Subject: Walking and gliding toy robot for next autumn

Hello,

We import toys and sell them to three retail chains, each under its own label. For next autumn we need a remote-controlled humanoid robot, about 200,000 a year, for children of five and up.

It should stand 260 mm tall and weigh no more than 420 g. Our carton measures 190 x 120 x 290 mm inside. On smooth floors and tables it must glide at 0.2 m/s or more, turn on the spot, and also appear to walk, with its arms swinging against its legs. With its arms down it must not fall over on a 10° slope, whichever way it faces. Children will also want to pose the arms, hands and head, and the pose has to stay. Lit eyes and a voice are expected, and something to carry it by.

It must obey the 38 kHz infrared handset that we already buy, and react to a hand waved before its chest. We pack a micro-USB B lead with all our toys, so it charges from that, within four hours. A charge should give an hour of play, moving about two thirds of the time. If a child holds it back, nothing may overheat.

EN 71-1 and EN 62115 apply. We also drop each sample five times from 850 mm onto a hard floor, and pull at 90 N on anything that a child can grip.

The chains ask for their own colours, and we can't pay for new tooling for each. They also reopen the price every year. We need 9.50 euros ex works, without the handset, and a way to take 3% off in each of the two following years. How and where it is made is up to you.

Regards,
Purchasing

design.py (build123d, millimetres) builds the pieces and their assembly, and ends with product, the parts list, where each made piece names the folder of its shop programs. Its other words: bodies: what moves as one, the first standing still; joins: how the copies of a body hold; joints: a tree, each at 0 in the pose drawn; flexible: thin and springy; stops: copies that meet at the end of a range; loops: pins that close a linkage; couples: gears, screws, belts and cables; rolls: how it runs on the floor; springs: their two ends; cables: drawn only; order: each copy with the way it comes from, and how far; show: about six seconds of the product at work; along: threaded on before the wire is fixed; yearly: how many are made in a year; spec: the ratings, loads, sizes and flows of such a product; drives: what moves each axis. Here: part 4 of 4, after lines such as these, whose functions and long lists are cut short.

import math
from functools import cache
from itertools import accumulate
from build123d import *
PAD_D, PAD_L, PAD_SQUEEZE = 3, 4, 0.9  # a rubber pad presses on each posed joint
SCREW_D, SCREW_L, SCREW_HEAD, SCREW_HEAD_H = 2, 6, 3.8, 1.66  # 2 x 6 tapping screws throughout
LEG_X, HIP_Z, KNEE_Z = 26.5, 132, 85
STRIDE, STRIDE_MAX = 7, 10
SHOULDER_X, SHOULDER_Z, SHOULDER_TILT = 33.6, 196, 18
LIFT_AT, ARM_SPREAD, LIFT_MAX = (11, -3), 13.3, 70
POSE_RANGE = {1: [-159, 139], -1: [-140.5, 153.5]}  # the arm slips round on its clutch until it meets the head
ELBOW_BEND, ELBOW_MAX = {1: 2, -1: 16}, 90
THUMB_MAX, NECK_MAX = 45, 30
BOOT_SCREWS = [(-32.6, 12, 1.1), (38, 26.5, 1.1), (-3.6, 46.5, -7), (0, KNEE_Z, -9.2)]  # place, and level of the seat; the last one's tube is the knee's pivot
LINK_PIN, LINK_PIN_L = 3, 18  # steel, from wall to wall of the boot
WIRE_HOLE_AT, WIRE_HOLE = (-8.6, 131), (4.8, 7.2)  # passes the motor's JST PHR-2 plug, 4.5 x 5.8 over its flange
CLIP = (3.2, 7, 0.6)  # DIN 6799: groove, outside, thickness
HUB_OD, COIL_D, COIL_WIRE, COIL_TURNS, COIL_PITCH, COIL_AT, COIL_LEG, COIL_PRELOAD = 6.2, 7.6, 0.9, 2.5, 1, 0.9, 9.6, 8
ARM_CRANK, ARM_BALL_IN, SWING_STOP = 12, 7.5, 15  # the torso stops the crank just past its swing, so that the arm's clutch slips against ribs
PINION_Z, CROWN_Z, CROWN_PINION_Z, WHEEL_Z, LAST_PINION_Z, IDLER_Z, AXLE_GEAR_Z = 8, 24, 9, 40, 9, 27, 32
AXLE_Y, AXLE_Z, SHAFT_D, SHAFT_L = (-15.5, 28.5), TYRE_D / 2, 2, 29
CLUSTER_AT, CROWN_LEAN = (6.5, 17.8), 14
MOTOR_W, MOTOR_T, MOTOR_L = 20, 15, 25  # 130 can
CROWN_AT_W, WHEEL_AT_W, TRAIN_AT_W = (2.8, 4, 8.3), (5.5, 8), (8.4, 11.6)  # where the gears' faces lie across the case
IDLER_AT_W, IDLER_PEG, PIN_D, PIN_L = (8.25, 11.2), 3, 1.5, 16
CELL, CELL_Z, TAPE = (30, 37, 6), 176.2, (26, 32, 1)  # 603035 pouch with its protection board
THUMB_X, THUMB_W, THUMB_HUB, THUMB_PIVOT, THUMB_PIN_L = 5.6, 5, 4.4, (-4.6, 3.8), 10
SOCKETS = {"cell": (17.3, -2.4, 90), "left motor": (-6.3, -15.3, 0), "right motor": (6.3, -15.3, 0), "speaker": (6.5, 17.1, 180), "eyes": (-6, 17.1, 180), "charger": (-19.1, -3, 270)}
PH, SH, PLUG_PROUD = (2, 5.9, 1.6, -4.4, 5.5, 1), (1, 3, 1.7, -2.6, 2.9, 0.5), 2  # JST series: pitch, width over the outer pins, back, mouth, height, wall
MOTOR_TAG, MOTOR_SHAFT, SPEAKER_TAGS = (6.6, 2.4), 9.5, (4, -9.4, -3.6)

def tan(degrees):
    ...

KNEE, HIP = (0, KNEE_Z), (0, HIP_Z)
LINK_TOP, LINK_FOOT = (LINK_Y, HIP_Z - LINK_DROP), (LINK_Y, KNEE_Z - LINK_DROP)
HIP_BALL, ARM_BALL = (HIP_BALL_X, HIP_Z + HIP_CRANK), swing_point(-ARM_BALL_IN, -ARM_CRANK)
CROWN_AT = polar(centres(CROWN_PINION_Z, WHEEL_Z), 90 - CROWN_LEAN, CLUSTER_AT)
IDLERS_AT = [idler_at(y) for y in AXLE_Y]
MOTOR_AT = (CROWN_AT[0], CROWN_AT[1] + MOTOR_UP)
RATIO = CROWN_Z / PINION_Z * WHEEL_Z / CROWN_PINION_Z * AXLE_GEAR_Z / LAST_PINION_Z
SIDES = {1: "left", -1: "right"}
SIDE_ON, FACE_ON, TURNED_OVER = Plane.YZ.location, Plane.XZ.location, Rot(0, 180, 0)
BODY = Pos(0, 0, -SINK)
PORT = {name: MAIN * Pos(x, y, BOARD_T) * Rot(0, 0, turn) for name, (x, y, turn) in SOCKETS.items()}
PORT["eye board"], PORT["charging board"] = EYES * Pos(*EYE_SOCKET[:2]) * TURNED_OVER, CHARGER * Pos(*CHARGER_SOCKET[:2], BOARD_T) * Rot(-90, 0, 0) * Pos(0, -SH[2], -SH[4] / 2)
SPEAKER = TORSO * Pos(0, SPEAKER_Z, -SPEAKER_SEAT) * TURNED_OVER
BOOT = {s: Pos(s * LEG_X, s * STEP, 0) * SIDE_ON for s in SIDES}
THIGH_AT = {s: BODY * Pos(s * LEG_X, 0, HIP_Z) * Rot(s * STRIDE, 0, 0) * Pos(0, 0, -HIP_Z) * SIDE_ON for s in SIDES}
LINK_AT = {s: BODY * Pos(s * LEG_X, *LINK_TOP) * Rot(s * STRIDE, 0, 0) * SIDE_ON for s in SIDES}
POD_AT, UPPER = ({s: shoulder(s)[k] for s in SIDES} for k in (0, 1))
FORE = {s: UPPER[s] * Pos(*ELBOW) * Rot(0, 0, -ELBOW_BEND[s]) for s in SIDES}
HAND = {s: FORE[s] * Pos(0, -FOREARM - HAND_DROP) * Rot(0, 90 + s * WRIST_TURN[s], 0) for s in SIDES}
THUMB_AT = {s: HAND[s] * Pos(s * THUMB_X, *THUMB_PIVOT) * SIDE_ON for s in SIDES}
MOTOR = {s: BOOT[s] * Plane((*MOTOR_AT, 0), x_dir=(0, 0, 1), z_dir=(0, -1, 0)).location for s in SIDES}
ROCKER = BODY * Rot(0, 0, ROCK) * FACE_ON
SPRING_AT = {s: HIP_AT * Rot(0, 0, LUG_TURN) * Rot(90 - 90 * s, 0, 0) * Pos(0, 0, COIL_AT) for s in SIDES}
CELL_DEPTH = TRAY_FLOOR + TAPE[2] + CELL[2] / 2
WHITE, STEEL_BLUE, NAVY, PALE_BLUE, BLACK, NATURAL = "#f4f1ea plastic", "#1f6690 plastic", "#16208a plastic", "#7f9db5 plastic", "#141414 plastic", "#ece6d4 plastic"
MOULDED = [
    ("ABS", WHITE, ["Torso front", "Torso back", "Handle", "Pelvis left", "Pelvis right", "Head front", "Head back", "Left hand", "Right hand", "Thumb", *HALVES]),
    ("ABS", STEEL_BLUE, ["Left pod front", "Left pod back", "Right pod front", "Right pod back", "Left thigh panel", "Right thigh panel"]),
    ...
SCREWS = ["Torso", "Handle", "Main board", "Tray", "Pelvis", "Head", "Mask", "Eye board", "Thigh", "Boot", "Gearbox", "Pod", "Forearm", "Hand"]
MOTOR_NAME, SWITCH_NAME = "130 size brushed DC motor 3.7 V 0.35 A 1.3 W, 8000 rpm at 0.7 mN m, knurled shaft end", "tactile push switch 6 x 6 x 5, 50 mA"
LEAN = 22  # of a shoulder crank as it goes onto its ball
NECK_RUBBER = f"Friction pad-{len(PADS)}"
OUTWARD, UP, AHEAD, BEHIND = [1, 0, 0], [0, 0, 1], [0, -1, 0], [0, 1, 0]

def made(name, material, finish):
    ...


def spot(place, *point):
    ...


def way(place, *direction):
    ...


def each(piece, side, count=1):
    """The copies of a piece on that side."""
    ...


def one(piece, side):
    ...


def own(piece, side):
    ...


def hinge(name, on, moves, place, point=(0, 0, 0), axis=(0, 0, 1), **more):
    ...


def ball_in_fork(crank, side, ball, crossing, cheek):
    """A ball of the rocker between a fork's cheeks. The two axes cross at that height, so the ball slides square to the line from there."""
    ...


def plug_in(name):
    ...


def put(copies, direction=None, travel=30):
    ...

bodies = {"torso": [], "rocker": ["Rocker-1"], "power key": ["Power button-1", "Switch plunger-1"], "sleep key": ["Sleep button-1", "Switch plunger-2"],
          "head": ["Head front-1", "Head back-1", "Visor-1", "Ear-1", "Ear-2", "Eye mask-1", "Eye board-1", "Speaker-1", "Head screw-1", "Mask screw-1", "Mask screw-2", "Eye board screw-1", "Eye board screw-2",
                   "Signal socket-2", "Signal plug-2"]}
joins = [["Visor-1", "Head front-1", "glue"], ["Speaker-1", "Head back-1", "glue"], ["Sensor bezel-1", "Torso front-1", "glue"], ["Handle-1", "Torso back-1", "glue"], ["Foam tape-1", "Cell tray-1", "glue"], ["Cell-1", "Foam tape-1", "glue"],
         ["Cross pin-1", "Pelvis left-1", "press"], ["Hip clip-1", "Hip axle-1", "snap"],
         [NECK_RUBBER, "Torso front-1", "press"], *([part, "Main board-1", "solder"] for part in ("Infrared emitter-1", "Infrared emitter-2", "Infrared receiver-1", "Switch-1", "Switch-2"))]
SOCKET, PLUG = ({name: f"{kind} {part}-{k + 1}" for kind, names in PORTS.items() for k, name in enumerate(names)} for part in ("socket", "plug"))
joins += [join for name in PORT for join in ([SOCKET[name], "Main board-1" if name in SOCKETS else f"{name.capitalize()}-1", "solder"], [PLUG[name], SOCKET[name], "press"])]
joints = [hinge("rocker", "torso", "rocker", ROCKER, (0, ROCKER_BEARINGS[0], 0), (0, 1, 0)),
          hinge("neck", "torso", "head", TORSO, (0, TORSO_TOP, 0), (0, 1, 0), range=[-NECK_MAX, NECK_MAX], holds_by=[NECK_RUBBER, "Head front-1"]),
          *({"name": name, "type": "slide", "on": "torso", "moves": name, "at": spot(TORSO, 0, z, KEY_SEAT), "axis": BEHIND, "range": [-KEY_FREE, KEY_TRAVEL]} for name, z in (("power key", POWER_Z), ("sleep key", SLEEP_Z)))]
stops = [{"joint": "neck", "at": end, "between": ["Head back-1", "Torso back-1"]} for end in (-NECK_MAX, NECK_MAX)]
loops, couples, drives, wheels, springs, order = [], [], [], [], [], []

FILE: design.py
def leg_words(s):
    """Bodies, joints and gearing of one leg. The hip has no motor: the foot drives ahead and drags the leg with it."""
    n, boot = SIDES[s], BOOT[s]
    idlers, axles, gears, guards, rims, tyres = (each(piece, s, 2) for piece in ("Idler", "Axle", "Axle gear", "Axle guard", "Wheel", "Tyre"))
    bodies.update({
        f"{n} thigh": [own("thigh outer", s), own("thigh inner", s), own("thigh panel", s), own("hip crank", s), *each("Thigh screw", s, 2)],
        f"{n} link": [one("Leg link", s)],
        f"{n} boot": [own("boot outer", s), own("boot inner", s), *(one(p, s) for p in ("Gearbox case", "Gearbox lid", "Motor", "Motor capacitor", "Link pin")),
                      *each("Boot screw", s, len(BOOT_SCREWS)), *each("Gearbox screw", s, 3), *each("Gear pin", s, 2)],
        f"{n} rotor": [one("Motor shaft", s), one("Motor pinion", s)], f"{n} crown": [one("Crown gear", s)], f"{n} cluster": [one("Cluster gear", s)]})
    # The boots' wheels move the hips through the floor, and the drag of their gears holds them
    joints.extend([hinge(f"{n} hip", "torso", f"{n} thigh", THIGH_AT[s], HIP, range=[-STRIDE_MAX - s * STRIDE, STRIDE_MAX - s * STRIDE], holds_by="load"), hinge(f"{n} knee", f"{n} thigh", f"{n} boot", boot, KNEE),
                   hinge(f"{n} link", "torso", f"{n} link", LINK_AT[s]), hinge(f"{n} rotor", f"{n} boot", f"{n} rotor", MOTOR[s]),
                   hinge(f"{n} crown", f"{n} boot", f"{n} crown", boot, (*CROWN_AT, CROWN_AT_W[1])), hinge(f"{n} cluster", f"{n} boot", f"{n} cluster", boot, (*CLUSTER_AT, WHEEL_AT_W[1]))])
    for k, end in enumerate(("front", "rear")):
        bodies.update({f"{n} {end} idler": [idlers[k]], f"{n} {end} wheel": [axles[k], gears[k], guards[k], rims[k], tyres[k]]})
        joints.extend([hinge(f"{n} {end} idler", f"{n} boot", f"{n} {end} idler", boot, (*IDLERS_AT[k], sum(TRAIN_AT_W) / 2)), hinge(f"{n} {end} wheel", f"{n} boot", f"{n} {end} wheel", boot, (AXLE_Y[k], AXLE_Z))])
        joins.extend([[gears[k], axles[k], "press"], [rims[k], axles[k], "press"], [tyres[k], rims[k], "press"]])  # gear and wheel sit on the knurl; the tyre is stretched on
        wheels.append([f"{n} {end} wheel", tyres[k]])
    # The spring is drawn as it lies with the hip centred; in a stride the crank's lug takes one leg with it
    tips = [spot(SPRING_AT[s], COIL_LEG, y * COIL_D / 2, z) for y, z in ((1, 0), (-1, COIL_TURNS * COIL_PITCH))]
    springs.append({"copy": one("Hip spring", s), "from": ["torso", tips[1]], "to": [f"{n} thigh", tips[0]], "window": True})
    joins.extend([[own("thigh panel", s), own("thigh outer", s), "glue"], [own("hip crank", s), own("thigh inner", s), "press"], [one("Motor pinion", s), one("Motor shaft", s), "press"], [one("Motor capacitor", s), one("Motor", s), "solder"]])
    loops.extend([{"between": [f"{n} link", f"{n} boot"], "at": spot(boot, *LINK_FOOT), "axis": OUTWARD},
                  ball_in_fork(f"{n} thigh", s, HIP_BALL, HIP_Z, way(THIGH_AT[s], 1, 0, 0))])
    couples.extend({"follows": f"{n} {follows}", "drive": f"{n} {drive}", "ratio": ratio, "between": pair} for follows, drive, ratio, pair in (
        ("rear idler", "rear wheel", -AXLE_GEAR_Z / IDLER_Z, [idlers[1], gears[1]]), ("cluster", "rear idler", -IDLER_Z / LAST_PINION_Z, [one("Cluster gear", s), idlers[1]]),
        ("front idler", "cluster", -LAST_PINION_Z / IDLER_Z, [idlers[0], one("Cluster gear", s)]), ("front wheel", "front idler", -IDLER_Z / AXLE_GEAR_Z, [gears[0], idlers[0]]),
        ("crown", "cluster", -WHEEL_Z / CROWN_PINION_Z, [one("Crown gear", s), one("Cluster gear", s)]), ("rotor", "crown", CROWN_Z / PINION_Z, [one("Motor pinion", s), one("Crown gear", s)])))
    drives.append({"joint": f"{n} rear wheel", "by": [one("Motor", s), one("Motor shaft", s)], "rated": 0.024, "peak": 0.04, "speed": round(8000 * 6 / RATIO)})  # peak: at the bridge's current limit
    stops.extend({"joint": f"{n} hip", "at": end - s * STRIDE, "between": [own("thigh outer", s), own("boot outer", s)]} for end in (-STRIDE_MAX, STRIDE_MAX))


def arm_words(s):
    """Bodies and joints of one arm."""
    n, pads = SIDES[s], each("Friction pad", s, 5)
    bodies.update({f"{n} shoulder crank": [one("Shoulder crank", s)], f"{n} pod": [own("pod front", s), own("pod back", s), one("Pod screw", s), *pads[:2]],
                   f"{n} upper arm": [own("upper arm outer", s), own("upper arm inner", s)], f"{n} forearm": [own("forearm outer", s), own("forearm inner", s), *each("Forearm screw", s, 2), *pads[2:4]],
                   f"{n} hand": [own("hand", s), own("hand cover", s), one("Hand screw", s), one("Thumb pin", s), pads[4]], f"{n} thumb": [one("Thumb", s)]})
    joins.extend([[own("upper arm outer", s), own("upper arm inner", s), "glue"], *([rubber, own(half, s), "press"] for rubber, half in zip(pads, ("pod back", "pod front", "forearm outer", "forearm outer", "hand")))])
    posed = [("shoulder pose", "shoulder crank", "pod", POD_AT[s], (0, 0, 0), (-s, 0, 0), POSE_RANGE[s], [pads[0], one("Shoulder crank", s)]),
             ("shoulder lift", "pod", "upper arm", POD_AT[s], LIFT_AT, (0, 0, 1), [0, LIFT_MAX], [pads[1], own("upper arm outer", s)]),
             ("elbow", "upper arm", "forearm", FORE[s], (0, 0, 0), (0, 0, -1), [-ELBOW_BEND[s], ELBOW_MAX - ELBOW_BEND[s]], [pads[2], own("upper arm outer", s)]),
             ("wrist", "forearm", "hand", HAND[s], (0, 0, 0), (0, s, 0), None, [pads[3], own("hand", s)]),
             ("thumb", "hand", "thumb", THUMB_AT[s], (0, 0, 0), (0, 0, -1), [0, THUMB_MAX], [pads[4], one("Thumb", s)])]
    joints.append(hinge(f"{n} shoulder swing", "torso", f"{n} shoulder crank", POD_AT[s], axis=(-s, 0, 0)))
    joints.extend(hinge(f"{n} {name}", f"{n} {on}", f"{n} {moves}", place, at, axis, holds_by=pair, **({"range": span} if span else {})) for name, on, moves, place, at, axis, span, pair in posed)
    stops.extend({"joint": f"{n} shoulder pose", "at": end, "between": pair} for end, pair in zip(POSE_RANGE[s], ([own("upper arm inner", s), one("Ear", s)], [own("forearm inner", s), "Head front-1"])))
    loops.append(ball_in_fork(f"{n} shoulder crank", s, ARM_BALL, SHOULDER_Z - SHOULDER_X * tan(SHOULDER_TILT), way(POD_AT[s], 0, 0, 1)))


def leg_steps(s):
    n, out, inward, lid_side = SIDES[s], [s, 0, 0], [-s, 0, 0], [-1, 0, 0]
    axles = [{"group": f"{n} axle {k}", "steps": [put(each("Axle", s, 2)[k]), put(each("Axle gear", s, 2)[k], OUTWARD, 15), put(each("Axle guard", s, 2)[k], lid_side, 25), put(f"@{n} wheel {k}", lid_side, 25)]} for k in (0, 1)]
    rims = [{"group": f"{n} wheel {k}", "steps": [put(each("Wheel", s, 2)[k]), put(each("Tyre", s, 2)[k], OUTWARD, 12)]} for k in (0, 1)]
    return [*rims, *axles,
            {"group": f"{n} motor", "steps": [put([one("Motor", s), one("Motor shaft", s)]), put(one("Motor pinion", s), [0, 0, -1], 8), put(one("Motor capacitor", s), UP, 5)]},
            {"group": f"{n} gearbox", "steps": [put(one("Gearbox case", s)), put(each("Gear pin", s, 2), lid_side), put(each("Idler", s, 2), lid_side), put(one("Cluster gear", s), lid_side), put(one("Crown gear", s), lid_side),
                                                put(f"@{n} axle 0", lid_side), put(f"@{n} axle 1", lid_side), put(f"@{n} motor", lid_side), put(one("Gearbox lid", s), lid_side), put(each("Gearbox screw", s, 3), OUTWARD, 20)]},
            {"group": f"{n} leg", "steps": [put(own("boot outer", s)), put(one("Link pin", s), inward), put(f"@{n} gearbox", inward, 45), put(own("thigh outer", s), inward, 45), put(one("Leg link", s), inward, 20), put(own("thigh inner", s), inward),
                                            put(each("Thigh screw", s, 2), out), put(own("boot inner", s), inward, 45), put(each("Boot screw", s, len(BOOT_SCREWS)), inward, 40)]},
            {"group": f"{n} hip crank", "steps": [put(own("hip crank", s)), put(one("Hip spring", s), inward, 6)]}]


def arm_steps(s):
    n, palm, inward, front, rear = SIDES[s], way(HAND[s], 0, 0, 1), way(UPPER[s], 0, 0, -s), way(POD_AT[s], 0, 0, s), way(POD_AT[s], 0, 0, -s)
    knuckle, pads = [-v for v in palm], each("Friction pad", s, 5)
    return [{"group": f"{n} hand", "steps": [put(own("hand", s)), put(pads[4], palm, 20), put(one("Thumb", s), palm, 20), put(one("Thumb pin", s), way(HAND[s], s, 0, 0), 12),
                                             put(own("hand cover", s), knuckle, 25), put(one("Hand screw", s), palm, 20)]},
            {"group": f"{n} upper arm", "steps": [put(own("upper arm outer", s)), put(own("upper arm inner", s), inward, 15)]},
            {"group": f"{n} lower arm", "steps": [put(own("forearm outer", s)), put(pads[2:4], inward, 20), put(f"@{n} upper arm", inward), put(f"@{n} hand", inward), put(own("forearm inner", s), inward), put(each("Forearm screw", s, 2), inward, 25)]},
            {"group": f"{n} pod back", "steps": [put(own("pod back", s)), put(pads[0], front, 20)]},
            {"group": f"{n} arm", "steps": [put(own("pod front", s)), put(pads[1], rear), put(f"@{n} lower arm", rear, 40)]}]


def swung_in(copy, place, ball, axis, angle, along):
    """A piece that is slipped into its forks, or onto its ball, leaning back by that angle, and then laid down into the chest's half bearings."""
    return {"put": [copy], "turn": {"at": spot(place, *ball), "axis": way(place, *axis), "angle": -angle}, "path": [along, [0, 30, 0]]}


for side in SIDES:
    leg_words(side)
    arm_words(side)
    order += leg_steps(side) + arm_steps(side)
order += [
    {"group": "eye board", "steps": [put("Eye board-1"), put(SOCKET["eye board"], BEHIND, 5), plug_in("eye board")]},
    {"group": "charging board", "steps": [put("Charging board-1"), put(SOCKET["charging board"], OUTWARD, 5), plug_in("charging board")]},
    {"group": "eyes", "steps": [put("Eye mask-1"), put("@eye board", BEHIND), put(["Eye board screw-1", "Eye board screw-2"], BEHIND, 15)]},
    {"group": "skull", "steps": [put("Head back-1"), put("Speaker-1", AHEAD, 20)]},
    {"group": "head", "steps": [put("Head front-1"), put("Visor-1", BEHIND), put("@eyes", BEHIND), put(["Mask screw-1", "Mask screw-2"], BEHIND), put(["Ear-1", "Ear-2"], BEHIND, 15), put("@skull", BEHIND), put("Head screw-1", BEHIND, 15)]},

    {"group": "main board", "steps": [put("Main board-1"), put([SOCKET[name] for name in SOCKETS], BEHIND, 8), put(["Switch-1", "Switch plunger-1"], AHEAD, 10), put(["Switch-2", "Switch plunger-2"], AHEAD, 10), put(["Infrared emitter-1", "Infrared emitter-2", "Infrared receiver-1"], AHEAD, 12)]},
    {"group": "chest", "steps": [put("Torso front-1"), put(NECK_RUBBER, BEHIND), put(["Power button-1", "Sleep button-1"], BEHIND), put("Sensor bezel-1", BEHIND), put("@main board", BEHIND), put([f"Main board screw-{k + 1}" for k in range(4)], BEHIND, 20)]},
    {"group": "cell", "steps": [put("Cell tray-1"), put("Foam tape-1", BEHIND), put("Cell-1", BEHIND)]},
    {"group": "back", "steps": [put("Torso back-1"), put("Handle-1", BEHIND, 10), put(["Handle screw-1", "Handle screw-2"], AHEAD), put("@charging board", AHEAD), put("@cell", AHEAD), put(each("Tray screw", 1, 3), AHEAD)]},
    {"group": "pelvis half", "steps": [put("Pelvis right-1"), put("@right hip crank", OUTWARD)]},
    {"group": "legs", "steps": [put("Pelvis left-1"), put("Cross pin-1", OUTWARD, 60), put("@left hip crank", [-1, 0, 0]), put("@pelvis half", [-1, 0, 0], 45), put("Pelvis screw-1", [-1, 0, 0]),
                                *(put(f"@{SIDES[s]} leg", [s, 0, 0]) for s in SIDES), put("Hip axle-1", OUTWARD, 75), {"put": ["Hip clip-1"], "path": [way(THIGH_AT[-1], 0, -4.6, 0), [-10, 0, 0]]},
                                *(put(own("thigh panel", s), [s, 0, 0], 10) for s in SIDES)]},
    # The chest lies on its face, and each piece comes to rest in its half bearings before the next is fetched. The arms go on when the torso is shut
    put("@chest"), put("@legs", BEHIND, 45), swung_in("Rocker-1", ROCKER, (0, HIP_BALL[1], 0), (1, 0, 0), 20, [0, 0, 12]),
    *(swung_in(one("Shoulder crank", s), POD_AT[s], (-ARM_BALL_IN, -ARM_CRANK, 0), (s, 0, 0), LEAN, way(POD_AT[s] * Rot(-s * LEAN, 0, 0), 0, 4.6, 0)) for s in SIDES),
    {"put": ["@head"], "path": [[0, 8.8, 0], [0, 0, 20]]}, *(plug_in(name) for name in SOCKETS), put("@back", BEHIND, 40), put(["Torso screw-1", "Torso screw-2", "Torso screw-3"], BEHIND),
    *(step for s in SIDES for step in (put(f"@{SIDES[s]} arm", way(POD_AT[s], 0, 0, s), 45), put(f"@{SIDES[s]} pod back", way(POD_AT[s], 0, 0, -s)), put(one("Pod screw", s), way(POD_AT[s], 0, 0, -s), 20)))]


def station(body, place, point, heading, spread):
    """Where a lead passes, which way it runs, and the step from one of its wires to the next."""
    return body, Vector(spot(place, *point)), Vector(way(place, *heading)).normalized(), Vector(way(place, *spread))


def at_plug(body, name, series, hand, leaving=True):
    pitch, _, _, mouth, height, _ = series
    return station(body, PORT[name], (0, mouth - PLUG_PROUD, height / 2), (0, -1 if leaving else 1, 0), (hand * pitch, 0, 0))


def lead(d, colours, *stations):
    middle = (len(colours) - 1) / 2
    return [{"d": d, "finish": f"{colour} rubber", "through": [[body, [round(v, 2) for v in at + step * (k - middle)], [round(v, 3) for v in heading]] for body, at, heading, step in stations]}
            for k, colour in enumerate(colours)]


def motor_lead(s):
    """Down into the pelvis, through the hip, down the front of the thigh and past the knee to the motor's tags."""
    n, upright = SIDES[s], SIDE_ON.inverse()
    thigh_at, boot_at, (y, z) = THIGH_AT[s] * upright, BOOT[s] * upright, WIRE_HOLE_AT
    return lead(0.9, ["red", "black"], at_plug("torso", f"{n} motor", PH, -s),
                station("torso", BODY, (s * 6.6, -7.6, 141), (s * 0.1, -0.15, -1), (s * 0.7, 0.8, 0)),
                station("torso", BODY, (s * 13.2, y, z + 0.9), (s, 0, -0.35), (0, 1, 0)),
                station(f"{n} thigh", thigh_at, (-s * 5.6, y, z - 0.7), (s, 0, -0.35), (0, 1, 0)),
                station(f"{n} thigh", thigh_at, (0, -10.2, 121), (0, -0.2, -1), (s * 0.4, 1, 0)),
                station(f"{n} thigh", thigh_at, (0, -11.4, 103), (0, 0.05, -1), (s, 0.2, 0)),
                station(f"{n} thigh", thigh_at, (0, -8.2, 87), (0, 0.15, -1), (s, 0, 0)),
                station(f"{n} boot", boot_at, (0, -5.2, 74.4), (0, 0.65, -1), (s * 3, 0, 0)),
                station(f"{n} boot", boot_at, (0, MOTOR_AT[0] - 1, MOTOR_AT[1] + MOTOR_L + 2.1), (0, 1, -0.2), (s * 2 * MOTOR_TAG[0], 0, 0)))


def through_neck(s):
    return station("torso", BODY, (s * 4.3, -4.6, 200.4), (-s * 0.45, 0.75, 0.5), (s * 0.8, 0.3, 0.1)), station("torso", BODY, (s * 1.9, -1.1, 205), (-s * 0.1, 0.2, 1), (s * 0.8, 0, 0))


# Rails: USB 5 V 0.5 A feeds the charging board, which gives the cell 4.2 V at 0.3 A through the charger lead (charge, thermistor, ground, USB sense).
# The cell, 3.7 V, passes a 1.5 A resettable fuse and the power key's latch: that rail feeds the bridges, the amplifier, the eyes and a 3.3 V 250 mA regulator.
# Left and right motor, 0.35 A running: bridges A and B of a DRV8847 (1 A each), by the motor leads. A 0.27 ohm shunt limits each to 0.55 A, 1.1 W in a stalled motor;
# the controller reads both shunts, and stops the drives after a second at that limit. Speaker: PAM8302, by the speaker lead. Eyes, 40 mA: a MOSFET, by the eye lead.
# Keys, infrared emitters and receiver stand on the main board, on pins of the controller. It stops the drives on the handset's stop code, and drops the latch on the power key.
# It ramps the wheels to 0.22 m/s in 0.3 s, since the robot rocks onto its toes at 1.8 m/s2.
# Each motor lead passes the hip with its plug on. A dot of hot glue relieves each soldered end; it isn't drawn
cables = [
    *motor_lead(1), *motor_lead(-1),
    # The leads of cell and charger are long enough to be plugged in with the back held open
    *lead(1, ["red", "white", "black"], at_plug("torso", "cell", PH, 1), station("torso", BODY, (-28.6, -1.4, 169.8), (0.1, 0.8, -0.6), (0, 0.66, 0.88)),
          station("torso", BODY, (-21, 4.4, 158.4), (0.65, 0.2, -0.75), (0, 1.05, 0.3)), station("torso", BODY, (-8, 6.2, 153.4), (1, 0.1, 0), (0, 1.1, 0)),
          station("torso", BODY, (4.6, 10.6, 153.2), (1, 0.3, 0), (-0.3, 1.05, 0)), station("torso", BODY, (10, CELL_DEPTH, CELL_Z - CELL[1] / 2), (0.1, 0, 1), (0, 1.1, 0))),
    *lead(0.7, ["red", "white", "black", "blue"], at_plug("torso", "charger", SH, 1), station("torso", BODY, (28.6, -4.6, 167.6), (-0.1, 0.4, -0.9), (0, -0.72, -0.34)),
          station("torso", BODY, (23.8, -3.2, 160), (-0.5, 0.1, -0.85), (0, -0.8, 0)), station("torso", BODY, (20.4, 1.6, 154.8), (0, 1, 0), (-0.42, 0, -0.68)),
          station("torso", BODY, (23.4, 6.2, 160.5), (0.55, 0, 0.85), (0, 0.8, 0)), station("torso", BODY, (29.6, 6.6, 172.2), (0.15, 0.15, 1), (0, 0.8, -0.1)), at_plug("torso", "charging board", SH, 1, False)),
    *lead(0.7, ["yellow", "yellow"], at_plug("torso", "speaker", SH, -2), *through_neck(-1), station("head", BODY, (-4.4, 2.4, 218), (-0.1, 0.3, 1), (-0.9, 0, 0)),
          station("head", SPEAKER, SPEAKER_TAGS, (0, 0.7, 0.7), (2.6, 0, 0))),
    # The eyes' lead runs from pin 1 to pin 1, with half a twist in the head
    *lead(0.7, ["red", "black"], at_plug("torso", "eyes", SH, 1), *through_neck(1), station("head", BODY, (4, -3.6, 213.5), (0.35, -0.5, 1), (0.6, -1.4, -1)), at_plug("head", "eye board", SH, 1, False)),
]

product = {
    "name": "Remote control walking and gliding humanoid toy robot",
    "yearly": 200000,
    "pieces": {
        **{name: made(name, material, finish) for material, finish, names in MOULDED for name in names},
        **{name: made(name, "FR4", "green plastic") for name in ("Main board", "Eye board", "Charging board")},
        **{name: made(name, "cold-heading steel C10C", "zinc steel") for name in ("Axle", "Cross pin")},
        "Hip axle": made("Hip axle", "bolt steel 23MnB4", "zinc steel"),
        "Hip spring": {**made("Hip spring", "spring steel", "steel"), "flexible": True},
        **{f"{name} screw": {"bought": f"TAPPING {SCREW_D}x{SCREW_L}", "finish": "blackened steel"} for name in SCREWS},
        "Hip clip": {"bought": f"DIN6799 {CLIP[0]}"},
        "Gear pin": {"bought": f"ISO2338 {PIN_D}x{PIN_L}"},
        "Link pin": {"bought": f"ISO2338 {LINK_PIN}x{LINK_PIN_L}"},
        "Thumb pin": {"bought": f"ISO2338 {SHAFT_D}x{THUMB_PIN_L}"},
        "Motor": {"bought": MOTOR_NAME, "finish": "zinc steel", "material": "steel", "grams": 15},
        "Motor shaft": {"bought": MOTOR_NAME, "finish": "steel", "material": "steel", "grams": 0.9},
        "Motor capacitor": {"bought": "ceramic disc capacitor 100 nF 50 V, motor suppression", "finish": "#c87830 plastic", "material": "ceramic", "grams": 0.2},
        "Cell": {"bought": "lithium polymer pouch battery 603035, 3.7 V 0.6 Ah, with protection circuit and thermistor", "finish": "aluminium", "material": "aluminium", "grams": 12},
        "Foam tape": {"bought": "double-sided foam tape {} x {} x {}".format(*TAPE), "finish": "white foam", "material": "foam", "grams": 0.1},
        "Friction pad": {"bought": f"silicone rubber cord {PAD_D} mm, 60 Shore A, cut {PAD_L} long", "finish": "white rubber", "material": "silicone rubber", "grams": 0.03},
        "Speaker": {"bought": "speaker 27 mm 8 ohm 0.5 W", "finish": "zinc steel", "material": "steel", "grams": 5},
        "Infrared emitter": {"bought": "infrared LED 5 mm 940 nm, 1.3 V 15 mA 0.02 W", "finish": "#1a1418 plastic", "material": "epoxy", "grams": 0.3},
        "Infrared receiver": {"bought": "infrared receiver module 38 kHz TSOP38238, 3.3 V 0.002 W", "finish": BLACK, "material": "epoxy", "grams": 0.4},
        **{f"{kind} {part}": {"bought": f"JST {series} keyed {part}", "finish": NATURAL, "material": "PA6"}
           for kind, series in (("Motor", "PH 2-pin 2 A"), ("Cell", "PH 3-pin 2 A"), ("Signal", "SH 2-pin 1 A"), ("Speaker", "SH 3-pin 1 A"), ("Charger", "SH 4-pin 1 A")) for part in ("socket", "plug")},
        "Switch": {"bought": SWITCH_NAME, "finish": BLACK, "material": "PA6", "grams": 0.2},
        "Switch plunger": {"bought": SWITCH_NAME, "finish": BLACK, "material": "PA6", "grams": 0.05},
    },
    "bodies": bodies, "joins": joins, "joints": joints, "stops": stops, "loops": loops, "couples": couples, "springs": springs, "drives": drives,
    "rolls": {"along": AHEAD, "wheels": wheels},
    "cables": cables,
    "order": order,
    "show": [{"light": True, "move": {"neck": 25}, "seconds": 0.6}, {"move": {"roll": 15, "left hip": -17, "neck": -25}, "seconds": 0.8}, {"move": {"roll": 30, "left hip": 3, "neck": 0}, "seconds": 0.8},
             {"move": {"roll": 45, "left hip": -17}, "seconds": 0.8}, {"move": {"roll": 130, "left hip": -7, "left shoulder lift": 60, "left elbow": 55, "right shoulder pose": 80}, "seconds": 1.4},
             {"move": {"left wrist": 90, "right wrist": -90, "left thumb": 40, "right thumb": 40}, "seconds": 0.8},
             {"move": {"roll": 0, "left hip": 0, "left shoulder lift": 0, "left elbow": 0, "right shoulder pose": 0, "left wrist": 0, "right wrist": 0, "left thumb": 0, "right thumb": 0}, "seconds": 1.5}],
    "spec": {"grams": 350, "size": [None, None, 260], "volts": 3.7, "watts": 2, "run_hours": 1, "use": "toy"},
}
